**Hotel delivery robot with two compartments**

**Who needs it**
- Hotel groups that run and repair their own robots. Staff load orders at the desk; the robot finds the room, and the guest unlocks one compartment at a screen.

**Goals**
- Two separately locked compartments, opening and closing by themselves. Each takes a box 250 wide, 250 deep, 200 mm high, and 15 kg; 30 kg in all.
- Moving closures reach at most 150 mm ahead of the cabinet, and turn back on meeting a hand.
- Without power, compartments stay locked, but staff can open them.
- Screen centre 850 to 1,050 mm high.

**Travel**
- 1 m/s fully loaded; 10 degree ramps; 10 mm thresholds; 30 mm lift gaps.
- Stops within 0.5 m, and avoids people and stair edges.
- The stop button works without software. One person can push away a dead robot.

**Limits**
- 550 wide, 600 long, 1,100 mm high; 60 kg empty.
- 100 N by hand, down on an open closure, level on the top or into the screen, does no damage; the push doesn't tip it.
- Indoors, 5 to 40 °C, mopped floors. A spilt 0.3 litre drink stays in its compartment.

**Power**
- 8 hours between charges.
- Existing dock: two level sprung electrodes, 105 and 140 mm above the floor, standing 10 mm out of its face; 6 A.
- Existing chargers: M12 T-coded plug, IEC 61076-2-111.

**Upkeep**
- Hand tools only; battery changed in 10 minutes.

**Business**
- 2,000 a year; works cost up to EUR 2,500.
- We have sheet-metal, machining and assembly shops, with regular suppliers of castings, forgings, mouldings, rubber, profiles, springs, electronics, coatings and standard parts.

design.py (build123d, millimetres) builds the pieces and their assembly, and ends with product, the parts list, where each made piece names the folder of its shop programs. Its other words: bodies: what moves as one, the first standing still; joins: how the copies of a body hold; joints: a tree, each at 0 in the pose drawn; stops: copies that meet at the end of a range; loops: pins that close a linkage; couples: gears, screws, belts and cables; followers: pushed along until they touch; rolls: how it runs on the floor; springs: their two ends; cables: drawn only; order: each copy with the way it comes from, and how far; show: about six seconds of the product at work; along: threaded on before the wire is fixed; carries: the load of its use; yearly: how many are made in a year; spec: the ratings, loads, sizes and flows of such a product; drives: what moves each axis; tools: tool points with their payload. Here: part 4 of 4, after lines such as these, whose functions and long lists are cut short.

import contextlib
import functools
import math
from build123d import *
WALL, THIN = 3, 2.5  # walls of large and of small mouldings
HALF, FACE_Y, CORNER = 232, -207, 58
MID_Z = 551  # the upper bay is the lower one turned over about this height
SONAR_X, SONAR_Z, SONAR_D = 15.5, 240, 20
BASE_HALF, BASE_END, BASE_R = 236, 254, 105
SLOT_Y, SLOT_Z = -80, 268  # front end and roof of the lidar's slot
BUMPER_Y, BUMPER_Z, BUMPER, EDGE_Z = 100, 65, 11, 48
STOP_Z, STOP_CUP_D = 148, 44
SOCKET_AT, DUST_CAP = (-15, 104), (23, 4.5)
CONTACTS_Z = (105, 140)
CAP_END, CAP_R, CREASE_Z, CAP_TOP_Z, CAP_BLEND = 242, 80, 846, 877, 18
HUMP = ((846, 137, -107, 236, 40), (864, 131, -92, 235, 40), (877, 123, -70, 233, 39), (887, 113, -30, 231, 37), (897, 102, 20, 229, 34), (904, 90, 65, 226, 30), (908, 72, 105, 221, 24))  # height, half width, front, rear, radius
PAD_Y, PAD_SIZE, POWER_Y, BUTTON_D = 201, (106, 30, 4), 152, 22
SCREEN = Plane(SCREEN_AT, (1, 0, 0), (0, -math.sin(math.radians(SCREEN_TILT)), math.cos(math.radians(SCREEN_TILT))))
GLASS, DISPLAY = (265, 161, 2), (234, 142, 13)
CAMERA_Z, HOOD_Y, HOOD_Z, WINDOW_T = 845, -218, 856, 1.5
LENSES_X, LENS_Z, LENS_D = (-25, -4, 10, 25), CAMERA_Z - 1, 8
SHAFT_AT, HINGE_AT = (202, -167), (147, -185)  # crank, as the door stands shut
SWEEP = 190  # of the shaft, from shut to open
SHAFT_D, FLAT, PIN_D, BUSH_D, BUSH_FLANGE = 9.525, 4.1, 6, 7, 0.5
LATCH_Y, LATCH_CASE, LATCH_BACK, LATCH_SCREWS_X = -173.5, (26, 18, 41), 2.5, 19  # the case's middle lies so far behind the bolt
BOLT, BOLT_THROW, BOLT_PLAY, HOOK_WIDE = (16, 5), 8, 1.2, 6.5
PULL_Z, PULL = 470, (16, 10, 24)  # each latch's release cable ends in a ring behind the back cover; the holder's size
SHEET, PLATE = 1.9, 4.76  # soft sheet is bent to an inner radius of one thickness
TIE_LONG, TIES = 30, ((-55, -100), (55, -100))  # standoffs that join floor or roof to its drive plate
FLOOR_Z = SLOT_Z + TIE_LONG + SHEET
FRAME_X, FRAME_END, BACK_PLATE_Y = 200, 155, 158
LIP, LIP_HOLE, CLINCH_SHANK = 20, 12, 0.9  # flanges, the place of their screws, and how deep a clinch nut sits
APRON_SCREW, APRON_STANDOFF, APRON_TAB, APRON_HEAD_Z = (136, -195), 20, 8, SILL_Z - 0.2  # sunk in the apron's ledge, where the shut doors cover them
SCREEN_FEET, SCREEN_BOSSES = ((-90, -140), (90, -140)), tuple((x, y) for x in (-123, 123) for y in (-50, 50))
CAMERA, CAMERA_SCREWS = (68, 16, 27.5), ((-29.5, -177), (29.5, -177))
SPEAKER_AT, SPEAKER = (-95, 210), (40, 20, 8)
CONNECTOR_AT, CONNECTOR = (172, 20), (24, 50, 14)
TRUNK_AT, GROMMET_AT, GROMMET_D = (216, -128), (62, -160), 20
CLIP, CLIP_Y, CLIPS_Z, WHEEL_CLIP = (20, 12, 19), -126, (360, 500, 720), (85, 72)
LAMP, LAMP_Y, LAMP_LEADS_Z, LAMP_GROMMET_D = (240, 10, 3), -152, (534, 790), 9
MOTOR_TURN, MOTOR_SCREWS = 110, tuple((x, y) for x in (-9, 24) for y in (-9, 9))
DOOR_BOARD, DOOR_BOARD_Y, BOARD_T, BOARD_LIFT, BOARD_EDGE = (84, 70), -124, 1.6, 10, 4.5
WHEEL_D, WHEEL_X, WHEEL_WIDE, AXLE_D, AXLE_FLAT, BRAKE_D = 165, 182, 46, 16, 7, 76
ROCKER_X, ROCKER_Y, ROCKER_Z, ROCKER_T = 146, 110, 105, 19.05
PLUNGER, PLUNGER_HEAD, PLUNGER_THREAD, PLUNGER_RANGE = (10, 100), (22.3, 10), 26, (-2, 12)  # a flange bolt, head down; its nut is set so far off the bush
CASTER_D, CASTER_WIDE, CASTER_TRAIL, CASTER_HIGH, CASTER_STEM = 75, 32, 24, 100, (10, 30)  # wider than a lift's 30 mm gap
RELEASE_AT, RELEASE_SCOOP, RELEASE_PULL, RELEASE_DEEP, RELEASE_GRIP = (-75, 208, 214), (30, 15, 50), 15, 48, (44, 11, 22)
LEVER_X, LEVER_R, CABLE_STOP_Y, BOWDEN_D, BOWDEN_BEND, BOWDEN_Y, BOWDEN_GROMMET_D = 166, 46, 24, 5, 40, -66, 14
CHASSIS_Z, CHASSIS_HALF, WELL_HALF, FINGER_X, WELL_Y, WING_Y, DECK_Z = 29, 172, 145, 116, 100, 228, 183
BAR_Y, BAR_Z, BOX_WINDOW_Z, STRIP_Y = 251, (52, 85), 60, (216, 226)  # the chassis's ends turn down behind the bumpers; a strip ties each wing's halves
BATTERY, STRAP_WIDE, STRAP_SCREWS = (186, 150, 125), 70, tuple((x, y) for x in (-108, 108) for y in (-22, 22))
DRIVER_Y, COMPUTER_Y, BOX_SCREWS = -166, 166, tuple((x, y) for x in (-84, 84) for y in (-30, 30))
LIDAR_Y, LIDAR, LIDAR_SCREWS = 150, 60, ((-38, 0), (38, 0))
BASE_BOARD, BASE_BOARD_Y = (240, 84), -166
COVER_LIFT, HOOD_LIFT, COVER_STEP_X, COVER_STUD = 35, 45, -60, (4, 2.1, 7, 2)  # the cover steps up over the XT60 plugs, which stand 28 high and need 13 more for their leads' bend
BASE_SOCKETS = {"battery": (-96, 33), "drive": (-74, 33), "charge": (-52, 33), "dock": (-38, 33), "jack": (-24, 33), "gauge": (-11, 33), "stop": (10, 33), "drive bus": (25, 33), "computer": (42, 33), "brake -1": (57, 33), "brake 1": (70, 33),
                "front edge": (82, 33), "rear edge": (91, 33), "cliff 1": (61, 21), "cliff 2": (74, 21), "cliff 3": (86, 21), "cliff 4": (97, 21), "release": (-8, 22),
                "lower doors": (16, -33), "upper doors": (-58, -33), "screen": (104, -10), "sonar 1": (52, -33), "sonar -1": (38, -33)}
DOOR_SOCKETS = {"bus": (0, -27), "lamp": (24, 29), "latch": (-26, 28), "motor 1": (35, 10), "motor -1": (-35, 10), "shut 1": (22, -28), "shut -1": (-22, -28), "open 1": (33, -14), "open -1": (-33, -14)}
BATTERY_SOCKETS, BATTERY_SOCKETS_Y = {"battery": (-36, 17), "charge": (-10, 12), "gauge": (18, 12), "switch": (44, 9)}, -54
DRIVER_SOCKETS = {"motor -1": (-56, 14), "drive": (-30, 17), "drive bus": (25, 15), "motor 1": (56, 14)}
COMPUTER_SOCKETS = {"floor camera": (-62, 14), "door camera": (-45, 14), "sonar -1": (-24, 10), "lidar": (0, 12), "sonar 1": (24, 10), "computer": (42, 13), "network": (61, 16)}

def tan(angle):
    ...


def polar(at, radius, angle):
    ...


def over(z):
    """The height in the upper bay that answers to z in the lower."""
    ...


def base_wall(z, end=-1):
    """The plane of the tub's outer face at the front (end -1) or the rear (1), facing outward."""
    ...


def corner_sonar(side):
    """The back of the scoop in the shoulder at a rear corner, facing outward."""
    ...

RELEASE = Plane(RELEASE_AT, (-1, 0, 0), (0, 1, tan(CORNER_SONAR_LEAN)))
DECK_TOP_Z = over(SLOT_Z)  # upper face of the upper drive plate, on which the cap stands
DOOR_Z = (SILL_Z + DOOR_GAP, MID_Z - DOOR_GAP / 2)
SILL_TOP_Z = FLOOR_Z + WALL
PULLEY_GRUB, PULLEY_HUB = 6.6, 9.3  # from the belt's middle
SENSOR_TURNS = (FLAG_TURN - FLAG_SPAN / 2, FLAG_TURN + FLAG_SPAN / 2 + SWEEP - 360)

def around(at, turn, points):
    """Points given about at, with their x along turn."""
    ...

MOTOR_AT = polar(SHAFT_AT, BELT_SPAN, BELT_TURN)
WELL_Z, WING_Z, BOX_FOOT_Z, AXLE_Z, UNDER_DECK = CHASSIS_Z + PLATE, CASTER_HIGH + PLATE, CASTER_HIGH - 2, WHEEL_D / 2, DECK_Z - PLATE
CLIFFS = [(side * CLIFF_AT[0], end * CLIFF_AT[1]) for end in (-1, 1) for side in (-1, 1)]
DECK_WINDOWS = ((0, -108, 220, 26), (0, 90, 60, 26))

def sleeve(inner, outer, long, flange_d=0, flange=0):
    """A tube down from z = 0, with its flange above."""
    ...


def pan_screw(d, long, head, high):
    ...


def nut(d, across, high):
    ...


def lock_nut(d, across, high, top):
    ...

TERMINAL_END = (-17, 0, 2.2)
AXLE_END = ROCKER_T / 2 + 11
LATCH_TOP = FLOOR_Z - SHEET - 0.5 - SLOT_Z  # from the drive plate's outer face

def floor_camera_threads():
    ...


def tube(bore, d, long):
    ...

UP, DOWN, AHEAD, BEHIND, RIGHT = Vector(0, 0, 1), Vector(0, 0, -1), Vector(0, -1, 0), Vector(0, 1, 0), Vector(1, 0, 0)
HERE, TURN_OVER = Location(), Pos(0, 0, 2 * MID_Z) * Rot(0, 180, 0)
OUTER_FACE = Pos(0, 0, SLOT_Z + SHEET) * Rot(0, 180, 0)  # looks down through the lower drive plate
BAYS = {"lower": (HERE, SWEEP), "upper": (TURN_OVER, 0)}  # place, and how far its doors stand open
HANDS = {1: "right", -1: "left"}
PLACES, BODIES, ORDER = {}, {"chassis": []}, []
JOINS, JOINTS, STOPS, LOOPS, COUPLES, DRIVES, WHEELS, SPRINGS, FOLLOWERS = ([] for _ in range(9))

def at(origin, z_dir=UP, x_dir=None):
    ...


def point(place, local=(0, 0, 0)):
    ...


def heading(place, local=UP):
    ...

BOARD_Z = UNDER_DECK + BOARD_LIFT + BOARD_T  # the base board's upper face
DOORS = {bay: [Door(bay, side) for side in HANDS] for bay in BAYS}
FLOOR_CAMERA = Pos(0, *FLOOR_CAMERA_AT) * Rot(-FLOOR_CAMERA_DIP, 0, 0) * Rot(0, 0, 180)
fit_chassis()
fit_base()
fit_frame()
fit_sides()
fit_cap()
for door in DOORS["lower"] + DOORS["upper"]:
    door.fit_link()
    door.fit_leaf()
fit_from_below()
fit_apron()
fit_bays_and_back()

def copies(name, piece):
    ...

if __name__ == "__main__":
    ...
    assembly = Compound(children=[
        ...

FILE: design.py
        *copies("Tapping screw 2.9", pan_screw(2.9, 13, 5.5, 2.41)),  # Tapping screw 2.9
        *copies("Tapping screw 4.2", pan_screw(4.2, 13, 8, 3.49)),  # Tapping screw 4.2
        *copies("Lock nut M3", lock_nut(3, 5.5, 2.4, 4)),  # Lock nut M3
        *copies("Lock nut M4", lock_nut(4, 7, 3.2, 5)),  # Lock nut M4
        *copies("Lock nut M10", lock_nut(10, 16, 8.4, 11.4)),  # Lock nut M10
        *copies("Nut M5", nut(5, 8, 4.7)),  # Nut M5
        *copies("Thin nut M16", nut(16, 24, 8)),  # Thin nut M16
        *copies("Clinch nut M3", sleeve(3, 4.2, CLINCH_SHANK, 6.3, 1.5)),  # Clinch nut M3
        *copies("Clinch nut M4", sleeve(4, 5.4, CLINCH_SHANK, 7.9, 2)),  # Clinch nut M4
        *copies("Clinch nut M5", sleeve(5, 6.4, CLINCH_SHANK, 8.7, 2)),  # Clinch nut M5
        *copies("Clinch nut M6", sleeve(6, 8.7, CLINCH_SHANK, 11, 4)),  # Clinch nut M6
        *copies("Insert M4", sleeve(4, 5, 8)),  # Insert M4
        *copies("Insert M4x6", sleeve(4, 5, 6)),  # Insert M4x6
        *copies("Insert M5", sleeve(5, 6, 10)),  # Insert M5
        *copies("Standoff M3", tube(3, 4.2, BOARD_LIFT)),  # Standoff M3
        *copies("Standoff M4", tube(4, 7.1, TIE_LONG)),  # Standoff M4
        *copies("Apron standoff", tube(4, 7.1, APRON_STANDOFF)),  # Apron standoff
    ])


# Electrics
# Rails
#   25.6 V: battery (15 Ah, 30 A protection board) -> base board, 20 A fuse. The power button is the main switch: it turns the pack's output on and off.
#   Charging, 6 A: contact studs and charge socket (M12, 12 A a pin) have a 10 A fuse, two diodes on cooling copper and a sense input each, so neither makes the other live, and the robot knows that it is docked or plugged in.
#     They feed the pack's own charge port, not the rails. The pack reports its charge and current on the bus.
#   25.6 V stop, 2 A fuse: the stop button and the brake release's switch lie in it. It feeds the relay's coil, the precharge, the servo driver's enable input and both brakes,
#     so the button stops the robot in three ways without software, and it can't drive while its brakes are pulled off.
#   25.6 V drive: 30 A relay on the base board -> servo driver and door bus. The controller switches a 22 ohm, 5 W resistor on for half a second at most, and closes the relay only if
#     the rail has risen; a resettable fuse (holds 0.2 A, trips by 0.4 A, or 3.5 W in the resistor) guards it if the switch sticks. With both off the rail is dead, and a welded contact shows.
#   12 V, 2 A twice: converters on the base board, behind a 3 A fuse -> computer with lidar and cameras (1.8 A); -> touchscreen (0.9 A).
#   5 V, 0.5 A: a converter on each board -> its controller, bus driver and sensors.
#   No plug fits a socket of another voltage: 12 V has the four-way XH plugs, the battery's voltage the XT, VH and other XH plugs, and sensors the PH plugs.
# Loads and inputs
#   Hub motors (3 A each from the battery on a ramp, 15 A together at the peak) with their encoders and Hall sensors: servo driver, one 6 mm cable each through the axle.
#   Brakes (0.3 A each to lift, a quarter of it to stay lifted): base board, one lead each. Springs put them on: 16 N m together, against 11.2 with a full load on a 10 degree ramp.
#     To push the robot, the screen frees them; stopped or flat, the red handle in the base's rear shoulder does.
#   Door motors (0.2 A, limited to 0.24 A): a DRV8870 each on the bay's door board, behind a 3 A fuse; two leads each. The controller reads each motor's current, and reverses
#     a door whose current rises before its light gate is reached. The gears run backward, so without power a door yields to a hand.
#   Latch (0.35 A for 0.3 s to draw, chopped to a third of it until the doors are shut), strip light, and two light gates a door: the bay's door board.
#     Without power a bay stays locked; its ring behind the back cover draws the bolt.
#   Safety edges, four cliff sensors, front sonars, stop button, brake release's switch: base board. Lidar, corner sonars, and both cameras by USB: computer.
#   Loudspeaker and antenna: the touchscreen's computer. Ethernet joins the two computers; RS485 joins computer, touchscreen, boards, driver and battery.
#   All leads into the cap pass one connector, and have a loop of slack beyond it.

CABLES = []
RED, DARK = "red rubber", "black rubber"
LANE_Z, WINDOW_AT = 168, DECK_WINDOWS[0][1]  # cables run between battery and deck, and rise through the deck's front window
BOW_Z, HIGH_BOW_Z = BOARD_Z + COVER_LIFT - 5, BOARD_Z + HOOD_LIFT - 5  # lanes under the splash cover; the leads bend only above their plugs
PLUGS_Z, ROOF_Z = 72, 862  # lanes under driver and computer, and under the cap


def lead(d, *corners, finish=DARK, frame=HERE, first="chassis", bend=0):
    """A cable along straight lines, with each corner rounded."""
    points = [Vector(point(frame, corner)) for corner in corners]
    ways = [(b - a).normalized() for a, b in zip(points, points[1:])]
    stations = [(points[0], ways[0])]
    for corner, a, b in zip(points[1:], ways, ways[1:]):
        reach = max(3.3 * d, bend) * tan(a.get_angle(b) / 2)
        stations += [(corner - a * reach, a), (corner + b * reach, b)]
    stations.append((points[-1], ways[-1]))
    CABLES.append({"d": d, "finish": finish, "through": [["chassis" if k else first, [round(v, 2) for v in p], [round(v, 4) for v in way]] for k, (p, way) in enumerate(stations)]})


def base_socket(name, high, aside=0):
    x, y = BASE_SOCKETS[name]
    return [(x + aside, y + BASE_BOARD_Y, BOARD_Z), (x + aside, y + BASE_BOARD_Y, high)]


def under_deck(name, z, aside=0):
    """From a socket of the base board's rear row down to z."""
    plug, bow = base_socket(name, HIGH_BOW_Z if BASE_SOCKETS[name][0] < COVER_STEP_X else BOW_Z, aside)
    return [plug, bow, (bow[0], WINDOW_AT + 3, bow[2]), (bow[0], WINDOW_AT + 3, z)]


def then(way, *moves):
    """The way drawn on; None keeps a coordinate."""
    for move in moves:
        way = [*way, tuple(old if new is None else new for old, new in zip(way[-1], move))]
    return way


def to_battery(name, pole=0):
    """Down in front of the battery and up again: slack to lower it through the hatch."""
    x, long = BATTERY_SOCKETS[name]
    aside = pole * long / 5
    return [(x - 30 - aside, -BATTERY[1] / 2 - 7, 120), (None, None, 60 - aside), (x + aside, None, None), (None, None, LANE_Z + 2), (None, BATTERY_SOCKETS_Y, None), (None, None, CHASSIS_Z + BATTERY[2])]


def from_below(y):
    """Down through the chassis's opening, and up into a socket of the case at y."""
    return [(None, None, PLUGS_Z), (None, y, None), (None, None, BOX_FOOT_Z)]


def to_driver(name, aside=0):
    return [(DRIVER_SOCKETS[name][0] + aside, None, 120), *from_below(DRIVER_Y)]


def to_computer(name):
    return [(None, 0, None), (COMPUTER_SOCKETS[name][0], WELL_Y + 9, None), *from_below(COMPUTER_Y)]


def wire_base():
    for pole, colour, contact_z in zip((-1, 1), (RED, DARK), CONTACTS_Z):
        lead(3.5, *then(under_deck("battery", 160, 3.6 * pole), *to_battery("battery", -pole)), finish=colour)
        lead(2.5, *then(under_deck("charge", 160, 2.5 * pole), *to_battery("charge", -pole)), finish=colour)
        lead(3.5, *then(under_deck("drive", 160, -3.6 * pole), *to_driver("drive", -3.6 * pole)), finish=colour)
        x, y, z = point(base_wall(contact_z, 1).location * at((0, 0, -WALL - 4.7), DOWN, RIGHT), TERMINAL_END)
        lead(2.5, *then(under_deck("dock", LANE_Z, -2.5 * pole), (None, 0, None), (-54 - 2.5 * pole, 90, None), (None, 200, None), (x - 18 + 3 * pole, y, None), (None, None, z), (x, None, None)), finish=colour)
        lead(2, *then(under_deck("jack", 142, 2 * pole), (1.5 * pole + SOCKET_AT[0], -STRIP_Y[1] - 5, None), (None, None, SOCKET_AT[1]), (None, 14 - BASE_END, None)), finish=colour)
        lead(1.6, *then(under_deck("stop", STOP_Z + 3 * pole, 1.25 * pole), (None, -160, None), (0, -185, None), (None, 50 - BASE_END, None)), finish=colour)
        switch = [point(RELEASE.location, (pole, -4, -RELEASE_DEEP - reach)) for reach in (20, 0)]
        lead(1.6, *then(under_deck("release", LANE_Z, 1.25 * pole), (None, DECK_WINDOWS[1][1], None), (None, None, DECK_Z + 20)), *switch, finish=colour)
    lead(3, *then(under_deck("gauge", 160), *to_battery("gauge")))
    lead(4, *then(under_deck("computer", LANE_Z), *to_computer("computer")))
    lead(3.5, *then(under_deck("drive bus", 160), *to_driver("drive bus")))
    for name, end in (("front edge", -1), ("rear edge", 1)):
        lead(3, *then(under_deck(name, LANE_Z), (None, end * 180, None), (60, end * 234, None), (None, None, EDGE_Z), (0, None, None), (None, end * (BASE_END + 7.3), None)))
    for k, (x, y) in enumerate(CLIFFS, 1):
        side, end = math.copysign(1, x), math.copysign(1, y)
        lead(2.5, *then(under_deck(f"cliff {k}", LANE_Z - 4), (side * 70, -140 if end < 0 else -70, None), (None, end * (STRIP_Y[1] + 6), None), (None, None, CASTER_HIGH - 7), (x - side * 6.5, y, None)))
    lead(3, *then([(0, LIDAR_Y - 15, UNDER_DECK - 3)], (None, None, 160), (None, WELL_Y + 9, None), *from_below(COMPUTER_Y)))
    for side, hand in HANDS.items():
        motor = then([(side * (ROCKER_X - AXLE_END + 2), 0, AXLE_Z)], (side * 105, None, None), (None, 10 - WELL_Y, WHEEL_CLIP[1]), (DRIVER_SOCKETS[f"motor {side}"][0], None, None), (None, DRIVER_Y, None), (None, None, BOX_FOOT_Z))
        lead(6, *motor, first=f"{hand} rocker")
        brake = then([(side * (WHEEL_X - 12), -BRAKE_D / 2, AXLE_Z)], (None, -66, None), (None, None, 135), (side * 112, -88, 156))
        lead(3, *brake, *under_deck(f"brake {side}", 156)[::-1], first=f"{hand} rocker")
        sheath = then([(side * LEVER_X, -CABLE_STOP_Y, AXLE_Z + LEVER_R)], (None, BOWDEN_Y, None), (None, None, RELEASE_AT[2] - 2), (side * 70, -15, None))
        lead(BOWDEN_D, *sheath, *(point(RELEASE.location, (-3 * side, 2, -RELEASE_DEEP - reach)) for reach in (60, 0)), first=f"{hand} rocker", bend=BOWDEN_BEND)
        lead(2.5, *then(base_socket(f"sonar {side}", BOW_Z - 8), (None, -114, None), (None, None, 231), (None, -140, None), (side * SONAR_X, -172, None), (None, -184, SONAR_Z), (None, FACE_Y + 10, None)))
        head = corner_sonar(side).location
        x = COMPUTER_SOCKETS[f"sonar {side}"][0]
        lead(2.5, *then([point(head, (0, 0, -14)), point(head, (0, 0, -26))], (side * 90, 185, 198), (side * 50, 100, None), (x, DECK_WINDOWS[1][1], None), (None, None, LANE_Z), (None, WELL_Y + 9, 140), *from_below(COMPUTER_Y)))


def door_socket(name, aside=0):
    """Out of a socket of the door board, which hangs under the lower drive plate."""
    x, y = DOOR_SOCKETS[name]
    return then([point(OUTER_FACE, (x + aside, y + DOOR_BOARD_Y, BOARD_LIFT + BOARD_T))], (None, None, over(ROOF_Z)))


def through_plate(side, k, z):
    """Up through the k-th place in a grommet."""
    x, y = polar(GROMMET_AT, 4, 90 * k)
    return [(side * x, y, None), (None, None, z)]


def trunk(side, z, y=TRUNK_AT[1]):
    """From under the drive plate round its edge, and along the side frame to z."""
    return [(side * 150, y, None), (side * 190, None, None), (side * TRUNK_AT[0], None, SLOT_Z - 2), (None, None, z)]


def wire_cabinet():
    top = SLOT_Z + SHEET
    for bay, (frame, _) in BAYS.items():
        for side in HANDS:
            for name, turn, k in (("shut", SENSOR_TURNS[0], 3), ("open", SENSOR_TURNS[1], 0)):
                x, y = polar(SHAFT_AT, 22, turn)
                lead(2, *then(door_socket(f"{name} {-side}"), *through_plate(side, k, top + 21.5), (side * x, y, None), (None, None, top + 14)), frame=frame)
            for pole, colour in ((-1, RED), (1, DARK)):
                beside, behind, end = ((side * x, y, None) for x, y in around(MOTOR_AT, MOTOR_TURN, [(76, 24), (76, 0), (62, 0)]))
                lead(1.6, *then(door_socket(f"motor {-side}", 1.25 * pole), *through_plate(side, 1.5 + pole / 2, top + 12.6 + 4 * pole), beside, behind, end), finish=colour, frame=frame)
        hole_z, lamp_z = (LAMP_LEADS_Z[0], MID_Z - 2.5) if bay == "lower" else (over(LAMP_LEADS_Z[1]), SILL_TOP_Z + 1.5)
        for pole, colour in ((-1, RED), (1, DARK)):
            way = then(door_socket("lamp", 1.25 * pole), *trunk(1, hole_z, TRUNK_AT[1] - 5))
            way[-2:] = [(x + 0.9 * pole, y, z) for x, y, z in way[-2:]]
            lead(1.5, *then(way, (None, LAMP_Y + pole, None), (LAMP[0] / 2 + 50, None, None), (LAMP[0] / 2 + 20, None, lamp_z), (LAMP[0] / 2, None, None)), finish=colour, frame=frame)
            lead(1.5, *then(door_socket("latch", 2 * pole), (None, LATCH_Y + 20, None), (3 * pole, LATCH_Y, None), (None, None, SLOT_Z + LATCH_TOP - LATCH_CASE[2])), finish=colour, frame=frame)
        pull = then([(0, LATCH_Y + LATCH_BACK + LATCH_CASE[1] / 2, (top + FLOOR_Z) / 2)], (None, BACK_PLATE_Y + SHEET + PULL[1] / 2, None), (None, None, PULL_Z))
        lead(3, *pull, frame=frame, bend=25)
    bus = door_socket("bus")
    lead(4, *then(base_socket("lower doors", BOW_Z), (None, -106, None), (-6, None, over(ROOF_Z))), *bus[::-1])
    lead(4, *then(base_socket("upper doors", BOW_Z), (-140, -150, None), *up_trunk(-TRUNK_AT[0], TRUNK_AT[1])), *(point(TURN_OVER, corner) for corner in bus[::-1]))


def up_trunk(x, y):
    """From the base along a side frame, and in over the top plate."""
    return [(x, y, 236), (x, y, over(SLOT_Z - 2)), (math.copysign(190, x), y, ROOF_Z), (math.copysign(150, x), y, ROOF_Z)]


def down_trunk(x, y, window_x):
    """The other way, and on through the deck's front window."""
    return then(up_trunk(x, y)[::-1], (math.copysign(135, x), WINDOW_AT - 5, 202), (window_x, None, None), (None, None, LANE_Z))


def wire_cap():
    inner_x, (x, y), rear_y = TRUNK_AT[0] - 6, CONNECTOR_AT, TRUNK_AT[1] + 6
    side_y = HOOD_Y + 24
    lead(3.5, *then([(-CAMERA[0] / 2, side_y, LENS_Z), (-100, side_y, LENS_Z), (-120, -160, ROOF_Z - 2), *down_trunk(-inner_x, TRUNK_AT[1], -62)], *to_computer("door camera")))
    lead(3.5, *then([point(FLOOR_CAMERA, (20, CAMERA[2] + reach, 0)) for reach in (0, 14)], (-60, 120, ROOF_Z), (-120, -80, None), *down_trunk(-inner_x, rear_y, -85), *to_computer("floor camera")))
    socket = lambda aside, up=0: [(x + aside - 12, -70, ROOF_Z - 2 + up), (x + aside, y - 55, DECK_TOP_Z + 6 + up), (x + aside, y - CONNECTOR[1] / 2, DECK_TOP_Z + 6 + up)]
    plug = lambda aside, up=0: [(x + aside, y + CONNECTOR[1] / 2, DECK_TOP_Z + 6 + up), (x + aside, y + 55, DECK_TOP_Z + 6 + up), (120 + aside, 125 + aside, 852 + up), (55 + aside, 125 + aside, ROOF_Z - 2)]
    screen = lambda x, up=0: [(x, -60, ROOF_Z - 2), (x, SCREEN_FEET[0][1] + up, ROOF_Z - 2 + up), *(point(SCREEN.location, (x, y, -20.5 - 0.6 * up)) for y in (-42.8 + up, -25))]
    lead(4, *then(base_socket("screen", BOW_Z), (140, -150, None), *up_trunk(*TRUNK_AT)), *socket(0))
    lead(4, *plug(0), *screen(7))
    lead(4, *then([*socket(-6)[::-1], *down_trunk(inner_x, TRUNK_AT[1], 50)], *to_computer("network")))
    lead(4, *plug(-6), *screen(2))
    lead(3, *then([*socket(6)[::-1], *down_trunk(TRUNK_AT[0], rear_y, 33)], *to_battery("switch")))
    lead(3, *then(plug(6), (40, 70, None), (0, 90, None), (None, POWER_Y, None), (None, None, HUMP[-1][0] - 28)))
    lead(1.5, *then([(-30, PAD_Y, HUMP[-1][0])], (None, None, ROOF_Z + 16), (None, 120, ROOF_Z - 2)), *screen(-7.5))
    for pole, colour in ((-1, RED), (1, DARK)):
        lead(1.5, *then([(SPEAKER_AT[0] + pole, SPEAKER_AT[1], DECK_TOP_Z + SPEAKER[2])], (None, None, 854), (None, 150, None), (120 + pole, -80, None)), *socket(pole - 3, 5), finish=colour)
        lead(1.5, *plug(pole - 3, 5), *screen(pole - 3.5), finish=colour)


wire_base()
wire_cabinet()
wire_cap()

WHITE, ORANGE, BLACK, ZINC = "#eeeeea", "#f25a14", "black plastic", "zinc steel"


def made(material, finish, *names, **more):
    return {name: {"folder": name.lower().replace(" ", "_"), "material": material, "finish": finish, **more} for name in names}


def bought(name, material, finish, grams, **more):
    return {"bought": name, "material": material, "finish": finish, "grams": grams, **more}


def thread(d, start, end, pitch=None, male=False):
    return {"male": male, "d": d, "pitch": pitch or {3: 0.5, 4: 0.7, 5: 0.8, 6: 1}[d], "from": list(start), "to": list(end)}


def tapped(d, points, z0, z1):
    return [thread(d, (*at, z0), (*at, z1)) for at in points]


HAND_LOADS = [  # leaning on an open door, pushing the robot by its cap, pressing on the screen
    {"on": "Door skin A-1", "newtons": 100, "way": list(DOWN), "at": point(DOORS["lower"][0].swing, (20, FACE_Y + 2, DOOR_Z[1]))},
    {"on": "Cap-1", "newtons": 100, "way": list(AHEAD), "at": [0, CAP_END, CREASE_Z - 6]},
    {"on": "Touchscreen-1", "newtons": 100, "way": heading(SCREEN.location, DOWN), "at": point(SCREEN.location, (0, GLASS[1] / 2 - 15, 0))},
]
HUB_MOTOR = "hub servo motor 6.5 inch 24 V 200 W, 6.5 N m, with encoder, rubber tyre and 8 N m spring-applied brake with cable release"
CASTER = "stem swivel caster 75 x 32 mm, M10 x 30, polyurethane, ball races, 60 kg"
GEARMOTOR = "right-angle gear motor 24 V 5 W with bevel and spur gears, 20 rpm, 0.6 N m"
LATCH = "solenoid deadbolt 24 V 0.35 A, square bolt with 8 mm throw, deadlocked without power, with cable release"
BRAKE_RELEASE = "twist-lock pull handle for two Bowden cables, 15 mm stroke, with a normally closed switch 24 V 3 A"

product = {
    "name": "Hotel delivery robot",
    "yearly": 2000,
    "pieces": {
        **made("ABS", f"{WHITE} paint", "Base shell", "Apron", "Brow", "Side panel right", "Side panel left", "Trim right", "Trim left", "Cap", "Screen bezel", "Screen back", "Camera hood", "Door skin A", "Door skin B"),
        **made("ABS", f"{WHITE} plastic", "Stop cup", "Sill"),
        **made("ABS", f"{ORANGE} paint", "Back cover"),
        **made("ABS", f"{ORANGE} plastic", "Window inset right", "Window inset left", "Cap tray", "Liner"),
        **made("ABS", "#9a9da0 plastic", "Door panel A", "Door panel B"),
        **made("ABS", BLACK, "Flag"),
        **made("acetal (POM)", BLACK, "Bearing block"),
        **made("acrylic", "#23262b plastic", "Camera window", "Floor window"),
        **made("rubber EPDM", "black rubber", "Front bumper", "Rear bumper"),
        **made("structural steel S355", ZINC, "Drive plate", "Top plate", "Chassis"),
        **made("steel DC01", ZINC, "Shelf", "Middle shelf", "Battery tray", "Battery strap", "Screen plate"),
        **made("aluminium 5052-H32", "aluminium", "Side frame", "Back plate", "Roof", "Splash cover"),  # a light cabinet keeps the centre of mass low
        **made("steel DC01", "black paint", "Hinge bracket", "Link bracket A", "Link bracket B"),
        **made("mild steel S235", ZINC, "Deck", "Rocker"),
        **made("aluminium 6063-T6", "black paint", "Crank"),
        **made("aluminium 6061-T6", "black paint", "Guide link"),
        **made("aluminium 6063-T6", "aluminium", "Rocker fork"),
        **made("aluminium 6061-T6", "black paint", "Pillar"),
        **made("aluminium 6061-T6", "aluminium", "Deck spacer"),
        **made("stainless steel 303", "stainless steel", "Door shaft", "Hinge pin", "Pivot post", "Link pin", "Rocker pin"),
        **made("spring steel", ZINC, "Wheel spring"),
        **made("brass C360", "nickel", "Contact stud"),
        **made("FR4", "green", "Base board", "Door board"),
        "Hub motor stator": bought(HUB_MOTOR, "steel", "steel", 2200, threads=[thread(AXLE_D, (0, 0, -ROCKER_T / 2 + 2), (0, 0, -AXLE_END), 1.5, True)]),
        "Hub motor rotor": bought(HUB_MOTOR, "aluminium", "black rubber", 1400),
        "Caster stem": bought(CASTER, "steel", ZINC, 70, threads=[thread(CASTER_STEM[0], (0, 0, 0), (0, 0, CASTER_STEM[1]), 1.5, True)]),
        "Caster fork": bought(CASTER, "steel", ZINC, 145),
        "Caster wheel": bought(CASTER, "polyurethane", "dark grey plastic", 115),
        "Guide bush": bought("flanged polymer plain bearing 1/2 x 5/8 x 5/8 inch", "acetal (POM)", "dark grey plastic", 2.2),
        "Buffer": bought("rubber buffer 25 x 15 with stud M6 x 10", "rubber", "black rubber", 16, threads=[thread(6, (0, 0, 0), (0, 0, 10), male=True)]),
        "Plunger": bought("hexagon flange bolt DIN 6921 M10 x 100, 8.8", "steel", ZINC, 76, threads=[thread(PLUNGER[0], (0, 0, PLUNGER_THREAD - PLUNGER[1]), (0, 0, -PLUNGER[1]), 1.5, True)]),
        "Plunger bush": bought("flanged polymer plain bearing 10 x 12 x 17", "acetal (POM)", "dark grey plastic", 1.1),
        "Brake release case": bought(BRAKE_RELEASE, "zinc", ZINC, 55, threads=[thread(16, (0, 0, 0), (0, 0, -14), 1.5, True)]),
        "Brake release handle": bought(BRAKE_RELEASE, "steel", "#d8231c plastic", 30),
        "Latch pull": bought("sheathed release cable with pull ring and self-adhesive holder", "PA6", "yellow plastic", 18),
        "Thrust washer": bought("shim washer DIN 988 10 x 16 x 1", "stainless steel", "stainless steel", 1),
        "Latch case": bought(LATCH, "steel", ZINC, 95),
        "Latch bolt": bought(LATCH, "steel", ZINC, 18),
        "Gearmotor case": bought(GEARMOTOR, "zinc", "steel", 145, threads=tapped(3, MOTOR_SCREWS, 0, -7)),
        "Gearmotor shaft": bought(GEARMOTOR, "steel", "steel", 20),
        "Shaft pulley": bought("timing pulley HTD 3M, 36 teeth, 3/8 inch bore, without flanges", "aluminium", "aluminium", 23, threads=[thread(4, (9.5, 0, PULLEY_GRUB), (FLAT, 0, PULLEY_GRUB))]),
        "Motor pulley": bought("timing pulley HTD 3M, 18 teeth, 6 mm bore", "aluminium", "aluminium", 7, threads=[thread(3, (7, 0, PULLEY_GRUB), (2.5, 0, PULLEY_GRUB))]),
        "Grommet": bought("open grommet 16 x 20", "rubber", "black rubber", 1.3),
        "Lamp grommet": bought("open grommet 5 x 9", "rubber", "black rubber", 0.5),
        "Bowden grommet": bought("open grommet 10 x 14 for 5 mm sheet", "rubber", "black rubber", 1),
        "Belt": bought("timing belt HTD 270-3M-6", "rubber", "black rubber", 4),
        "Crank bush": bought("flanged polymer plain bearing 6 x 7 x 10", "acetal (POM)", "dark grey plastic", 0.2),
        "Link bush": bought("flanged polymer plain bearing 6 x 7 x 6", "acetal (POM)", "dark grey plastic", 0.15),
        "Light gate": bought("slotted optical switch 5 V 20 mA, with lead", "PC", BLACK, 3),
        "Battery": bought("LiFePO4 battery pack 25.6 V 15 Ah, with protection board, thermistor, RS485 gauge, charge port and switch input", "ABS", "blue plastic", 4200),
        "Battery pad": bought("self-adhesive foam pad 150 x 50 x 6", "foam", "black rubber", 3),
        "Servo driver": bought("two-channel servo driver 24 V 15 A, RS485, with enable input", "aluminium", "black paint", 480),
        "Computer": bought("fanless navigation computer 12 V 15 W", "aluminium", "aluminium", 850),
        "Lidar": bought("2D lidar 5 V 2 W, 25 m", "PC", BLACK, 200),
        "Depth camera": bought("USB depth camera 5 V 2 W", "aluminium", BLACK, 70),
        "Floor camera": bought("USB depth camera 5 V 2 W, with threads in its ends", "aluminium", BLACK, 70, threads=[thread(3, (mouth, depth, 0), (floor, depth, 0)) for mouth, depth, floor in floor_camera_threads()]),
        "Cliff sensor": bought("infrared time-of-flight cliff sensor 5 V 20 mA", "PC", BLACK, 4),
        "Touchscreen": bought("10.1 inch touchscreen 1920 x 1080 with computer, 12 V 10 W", "glass", "#10141c plastic", 620),
        "Front sonar": bought("ultrasonic sensor 20 mm, 5 V 15 mA", "ABS", BLACK, 8),
        "Corner sonar": bought("ultrasonic sensor 18 mm, 5 V 15 mA", "ABS", BLACK, 7),
        "Stop button": bought("latching stop button 22 mm, normally closed, 24 V 3 A", "PC", "#d8231c plastic", 35, threads=[thread(BUTTON_D, (0, 0, 0), (0, 0, -12), 1, True)]),
        "Power button": bought("latching push button 22 mm, 30 V 1 A", "stainless steel", "stainless steel", 30, threads=[thread(BUTTON_D, (0, 0, 0), (0, 0, -12), 1, True)]),
        "Button nut": bought("panel nut M22x1", "brass", "nickel", 5, threads=[thread(BUTTON_D, (0, 0, 0), (0, 0, 3), 1)]),
        "Charge socket": bought("M12 T-coded panel socket for DC power, 63 V 12 A, M16 x 1.5 neck", "brass", "nickel", 18, threads=[thread(16, (0, 0, 0), (0, 0, -13), 1.5, True)]),
        "Dust cap": bought("dust cap for an M12 socket", "silicone", f"{WHITE} plastic", 1.4),
        "Safety edge": bought("foam-backed ribbon safety edge switch 12 x 7, 24 V 0.1 A", "PVC", "yellow plastic", 35),
        "Rear safety edge": bought("foam-backed ribbon safety edge switch 12 x 4.5, 24 V 0.1 A", "PVC", "yellow plastic", 30),
        "Strip light": bought("LED strip light 24 V 2 W, constant current", "PC", "white plastic", 12),
        "Loudspeaker": bought("loudspeaker 40 x 20, 4 ohm 3 W", "ABS", BLACK, 12),
        "Antenna": bought("self-adhesive Wi-Fi and 4G antenna", "FR4", BLACK, 3),
        "Cap connector": bought("keyed 20-way plug and socket, 3 A a pin, with adhesive mount", "PA6", BLACK, 22),
        "Front window grommet": bought("edge grommet strip for 5 mm sheet, cut to 476", "rubber", "black rubber", 8),
        "Rear window grommet": bought("edge grommet strip for 5 mm sheet, cut to 156", "rubber", "black rubber", 3),

        "Edge trim": bought("push-on edge trim for 2 mm sheet, cut to 276", "rubber", "black rubber", 6),
        "Sill seal": bought("self-adhesive silicone angle 23 x 15 x 3, cut to 390, its foot to 340", "silicone", f"{ORANGE} plastic", 45),
        "Cable clip": bought("self-adhesive cable clip 20 x 12 x 19", "PA6", BLACK, 1.3),
        "Ring terminal": bought("crimp ring terminal M5, 1.5 mm2", "copper", "nickel", 1),
        "Spring pin": bought("spring pin ISO 8752 2.5 x 14", "spring steel", "blackened steel", 0.4),
        "Keyhole stud": bought("keyhole shoulder stud 6 x 2.1, M5 x 8", "steel", ZINC, 3, threads=[thread(5, (0, 0, 0), (0, 0, -8), male=True)]),
        **{name: bought(f"hexagon spacer M3 x {high}, male and female", "brass", "nickel", grams, threads=[thread(3, (0, 0, 0), (0, 0, -6), male=True), thread(3, (0, 0, high), (0, 0, high - 8))])
           for name, high, grams in (("Cover post", COVER_LIFT, 7.5), ("Hood post", HOOD_LIFT, 9.5))},
        "Cover stud": bought("shoulder screw 4 x 2.1, M3 x 5", "stainless steel", "stainless steel", 1, threads=[thread(3, (0, 0, 0), (0, 0, -5), male=True)]),
        # Machine screws and set screws have a locking patch, which the standards' names leave out
        **{name: {"bought": name.replace("Screw", "ISO7380").replace("Set screw", "ISO4026")} for name in PLACES if name.startswith(("Screw", "Set screw"))},
        "Countersunk screw M4x10": {"bought": "ISO10642 M4x10", "finish": f"{WHITE} paint"},
        **{name: {"bought": size} for name, size in (
            ("E-clip", "DIN6799 4"), ("Tapping screw 2.9", "TAPPING 2.9x13"), ("Tapping screw 4.2", "TAPPING 4.2x13"), ("Lock nut M3", "ISO10511 M3"), ("Nut M5", "ISO4032 M5"),
            ("Lock nut M4", "ISO10511 M4"), ("Apron standoff", "STANDOFF M4x20"), ("Door stop", "FOOT 8x3"), ("Clinch nut M3", "CLINCH M3"), ("Clinch nut M4", "CLINCH M4"), ("Clinch nut M5", "CLINCH M5"),
            ("Insert M4", "INSERT M4x8"), ("Insert M4x6", "INSERT M4x6"), ("Insert M5", "INSERT M5x10"), ("Standoff M3", "STANDOFF M3x10"), ("Standoff M4", "STANDOFF M4x30"),
            ("Clinch nut M6", "CLINCH M6"), ("Lock nut M10", "ISO7040 M10"), ("Thin nut M16", "ISO4035 M16x1.5"), ("Dowel", "ISO2338 5x12"), ("Sealing washer", "NYLON M4"))},
    },
    "bodies": BODIES,
    "joins": JOINS,
    "joints": JOINTS,
    "stops": STOPS,
    "loops": LOOPS,
    "couples": COUPLES,
    "followers": FOLLOWERS,
    "springs": SPRINGS,
    "drives": DRIVES,
    "rolls": {"along": list(BEHIND), "wheels": WHEELS},
    "tools": [{"on": f"Liner-{k}", "at": [0, 0, z + 100], "payload_kg": 15} for k, z in ((1, FLOOR_Z), (2, MID_Z))],
    "carries": [{"on": [f"Liner-{k}"], "newtons": 150} for k in (1, 2)],
    "cables": CABLES,
    "order": ORDER,
    "show": [
        {"move": {door.shaft: -SWEEP for door in DOORS["lower"]}, "seconds": 1.3},
        {"move": {"lower latch": BOLT_THROW}, "seconds": 0.2},
        {"move": {"roll": 600}, "seconds": 1.8},
        {"move": {"upper latch": -BOLT_THROW, "lower latch": 0}, "seconds": 0.2},
        {"move": {door.shaft: SWEEP for door in DOORS["upper"]}, "seconds": 1.3},
        {"light": True, "seconds": 0.5},
        {"move": {door.shaft: 0 for pair_of_doors in DOORS.values() for door in pair_of_doors}, "seconds": 1.3},
        {"move": {"upper latch": 0}, "seconds": 0.2},
    ],
    "spec": {"grams": 50000, "volts": 25.6, "watts": 48, "run_hours": 8, "loads": HAND_LOADS},
}
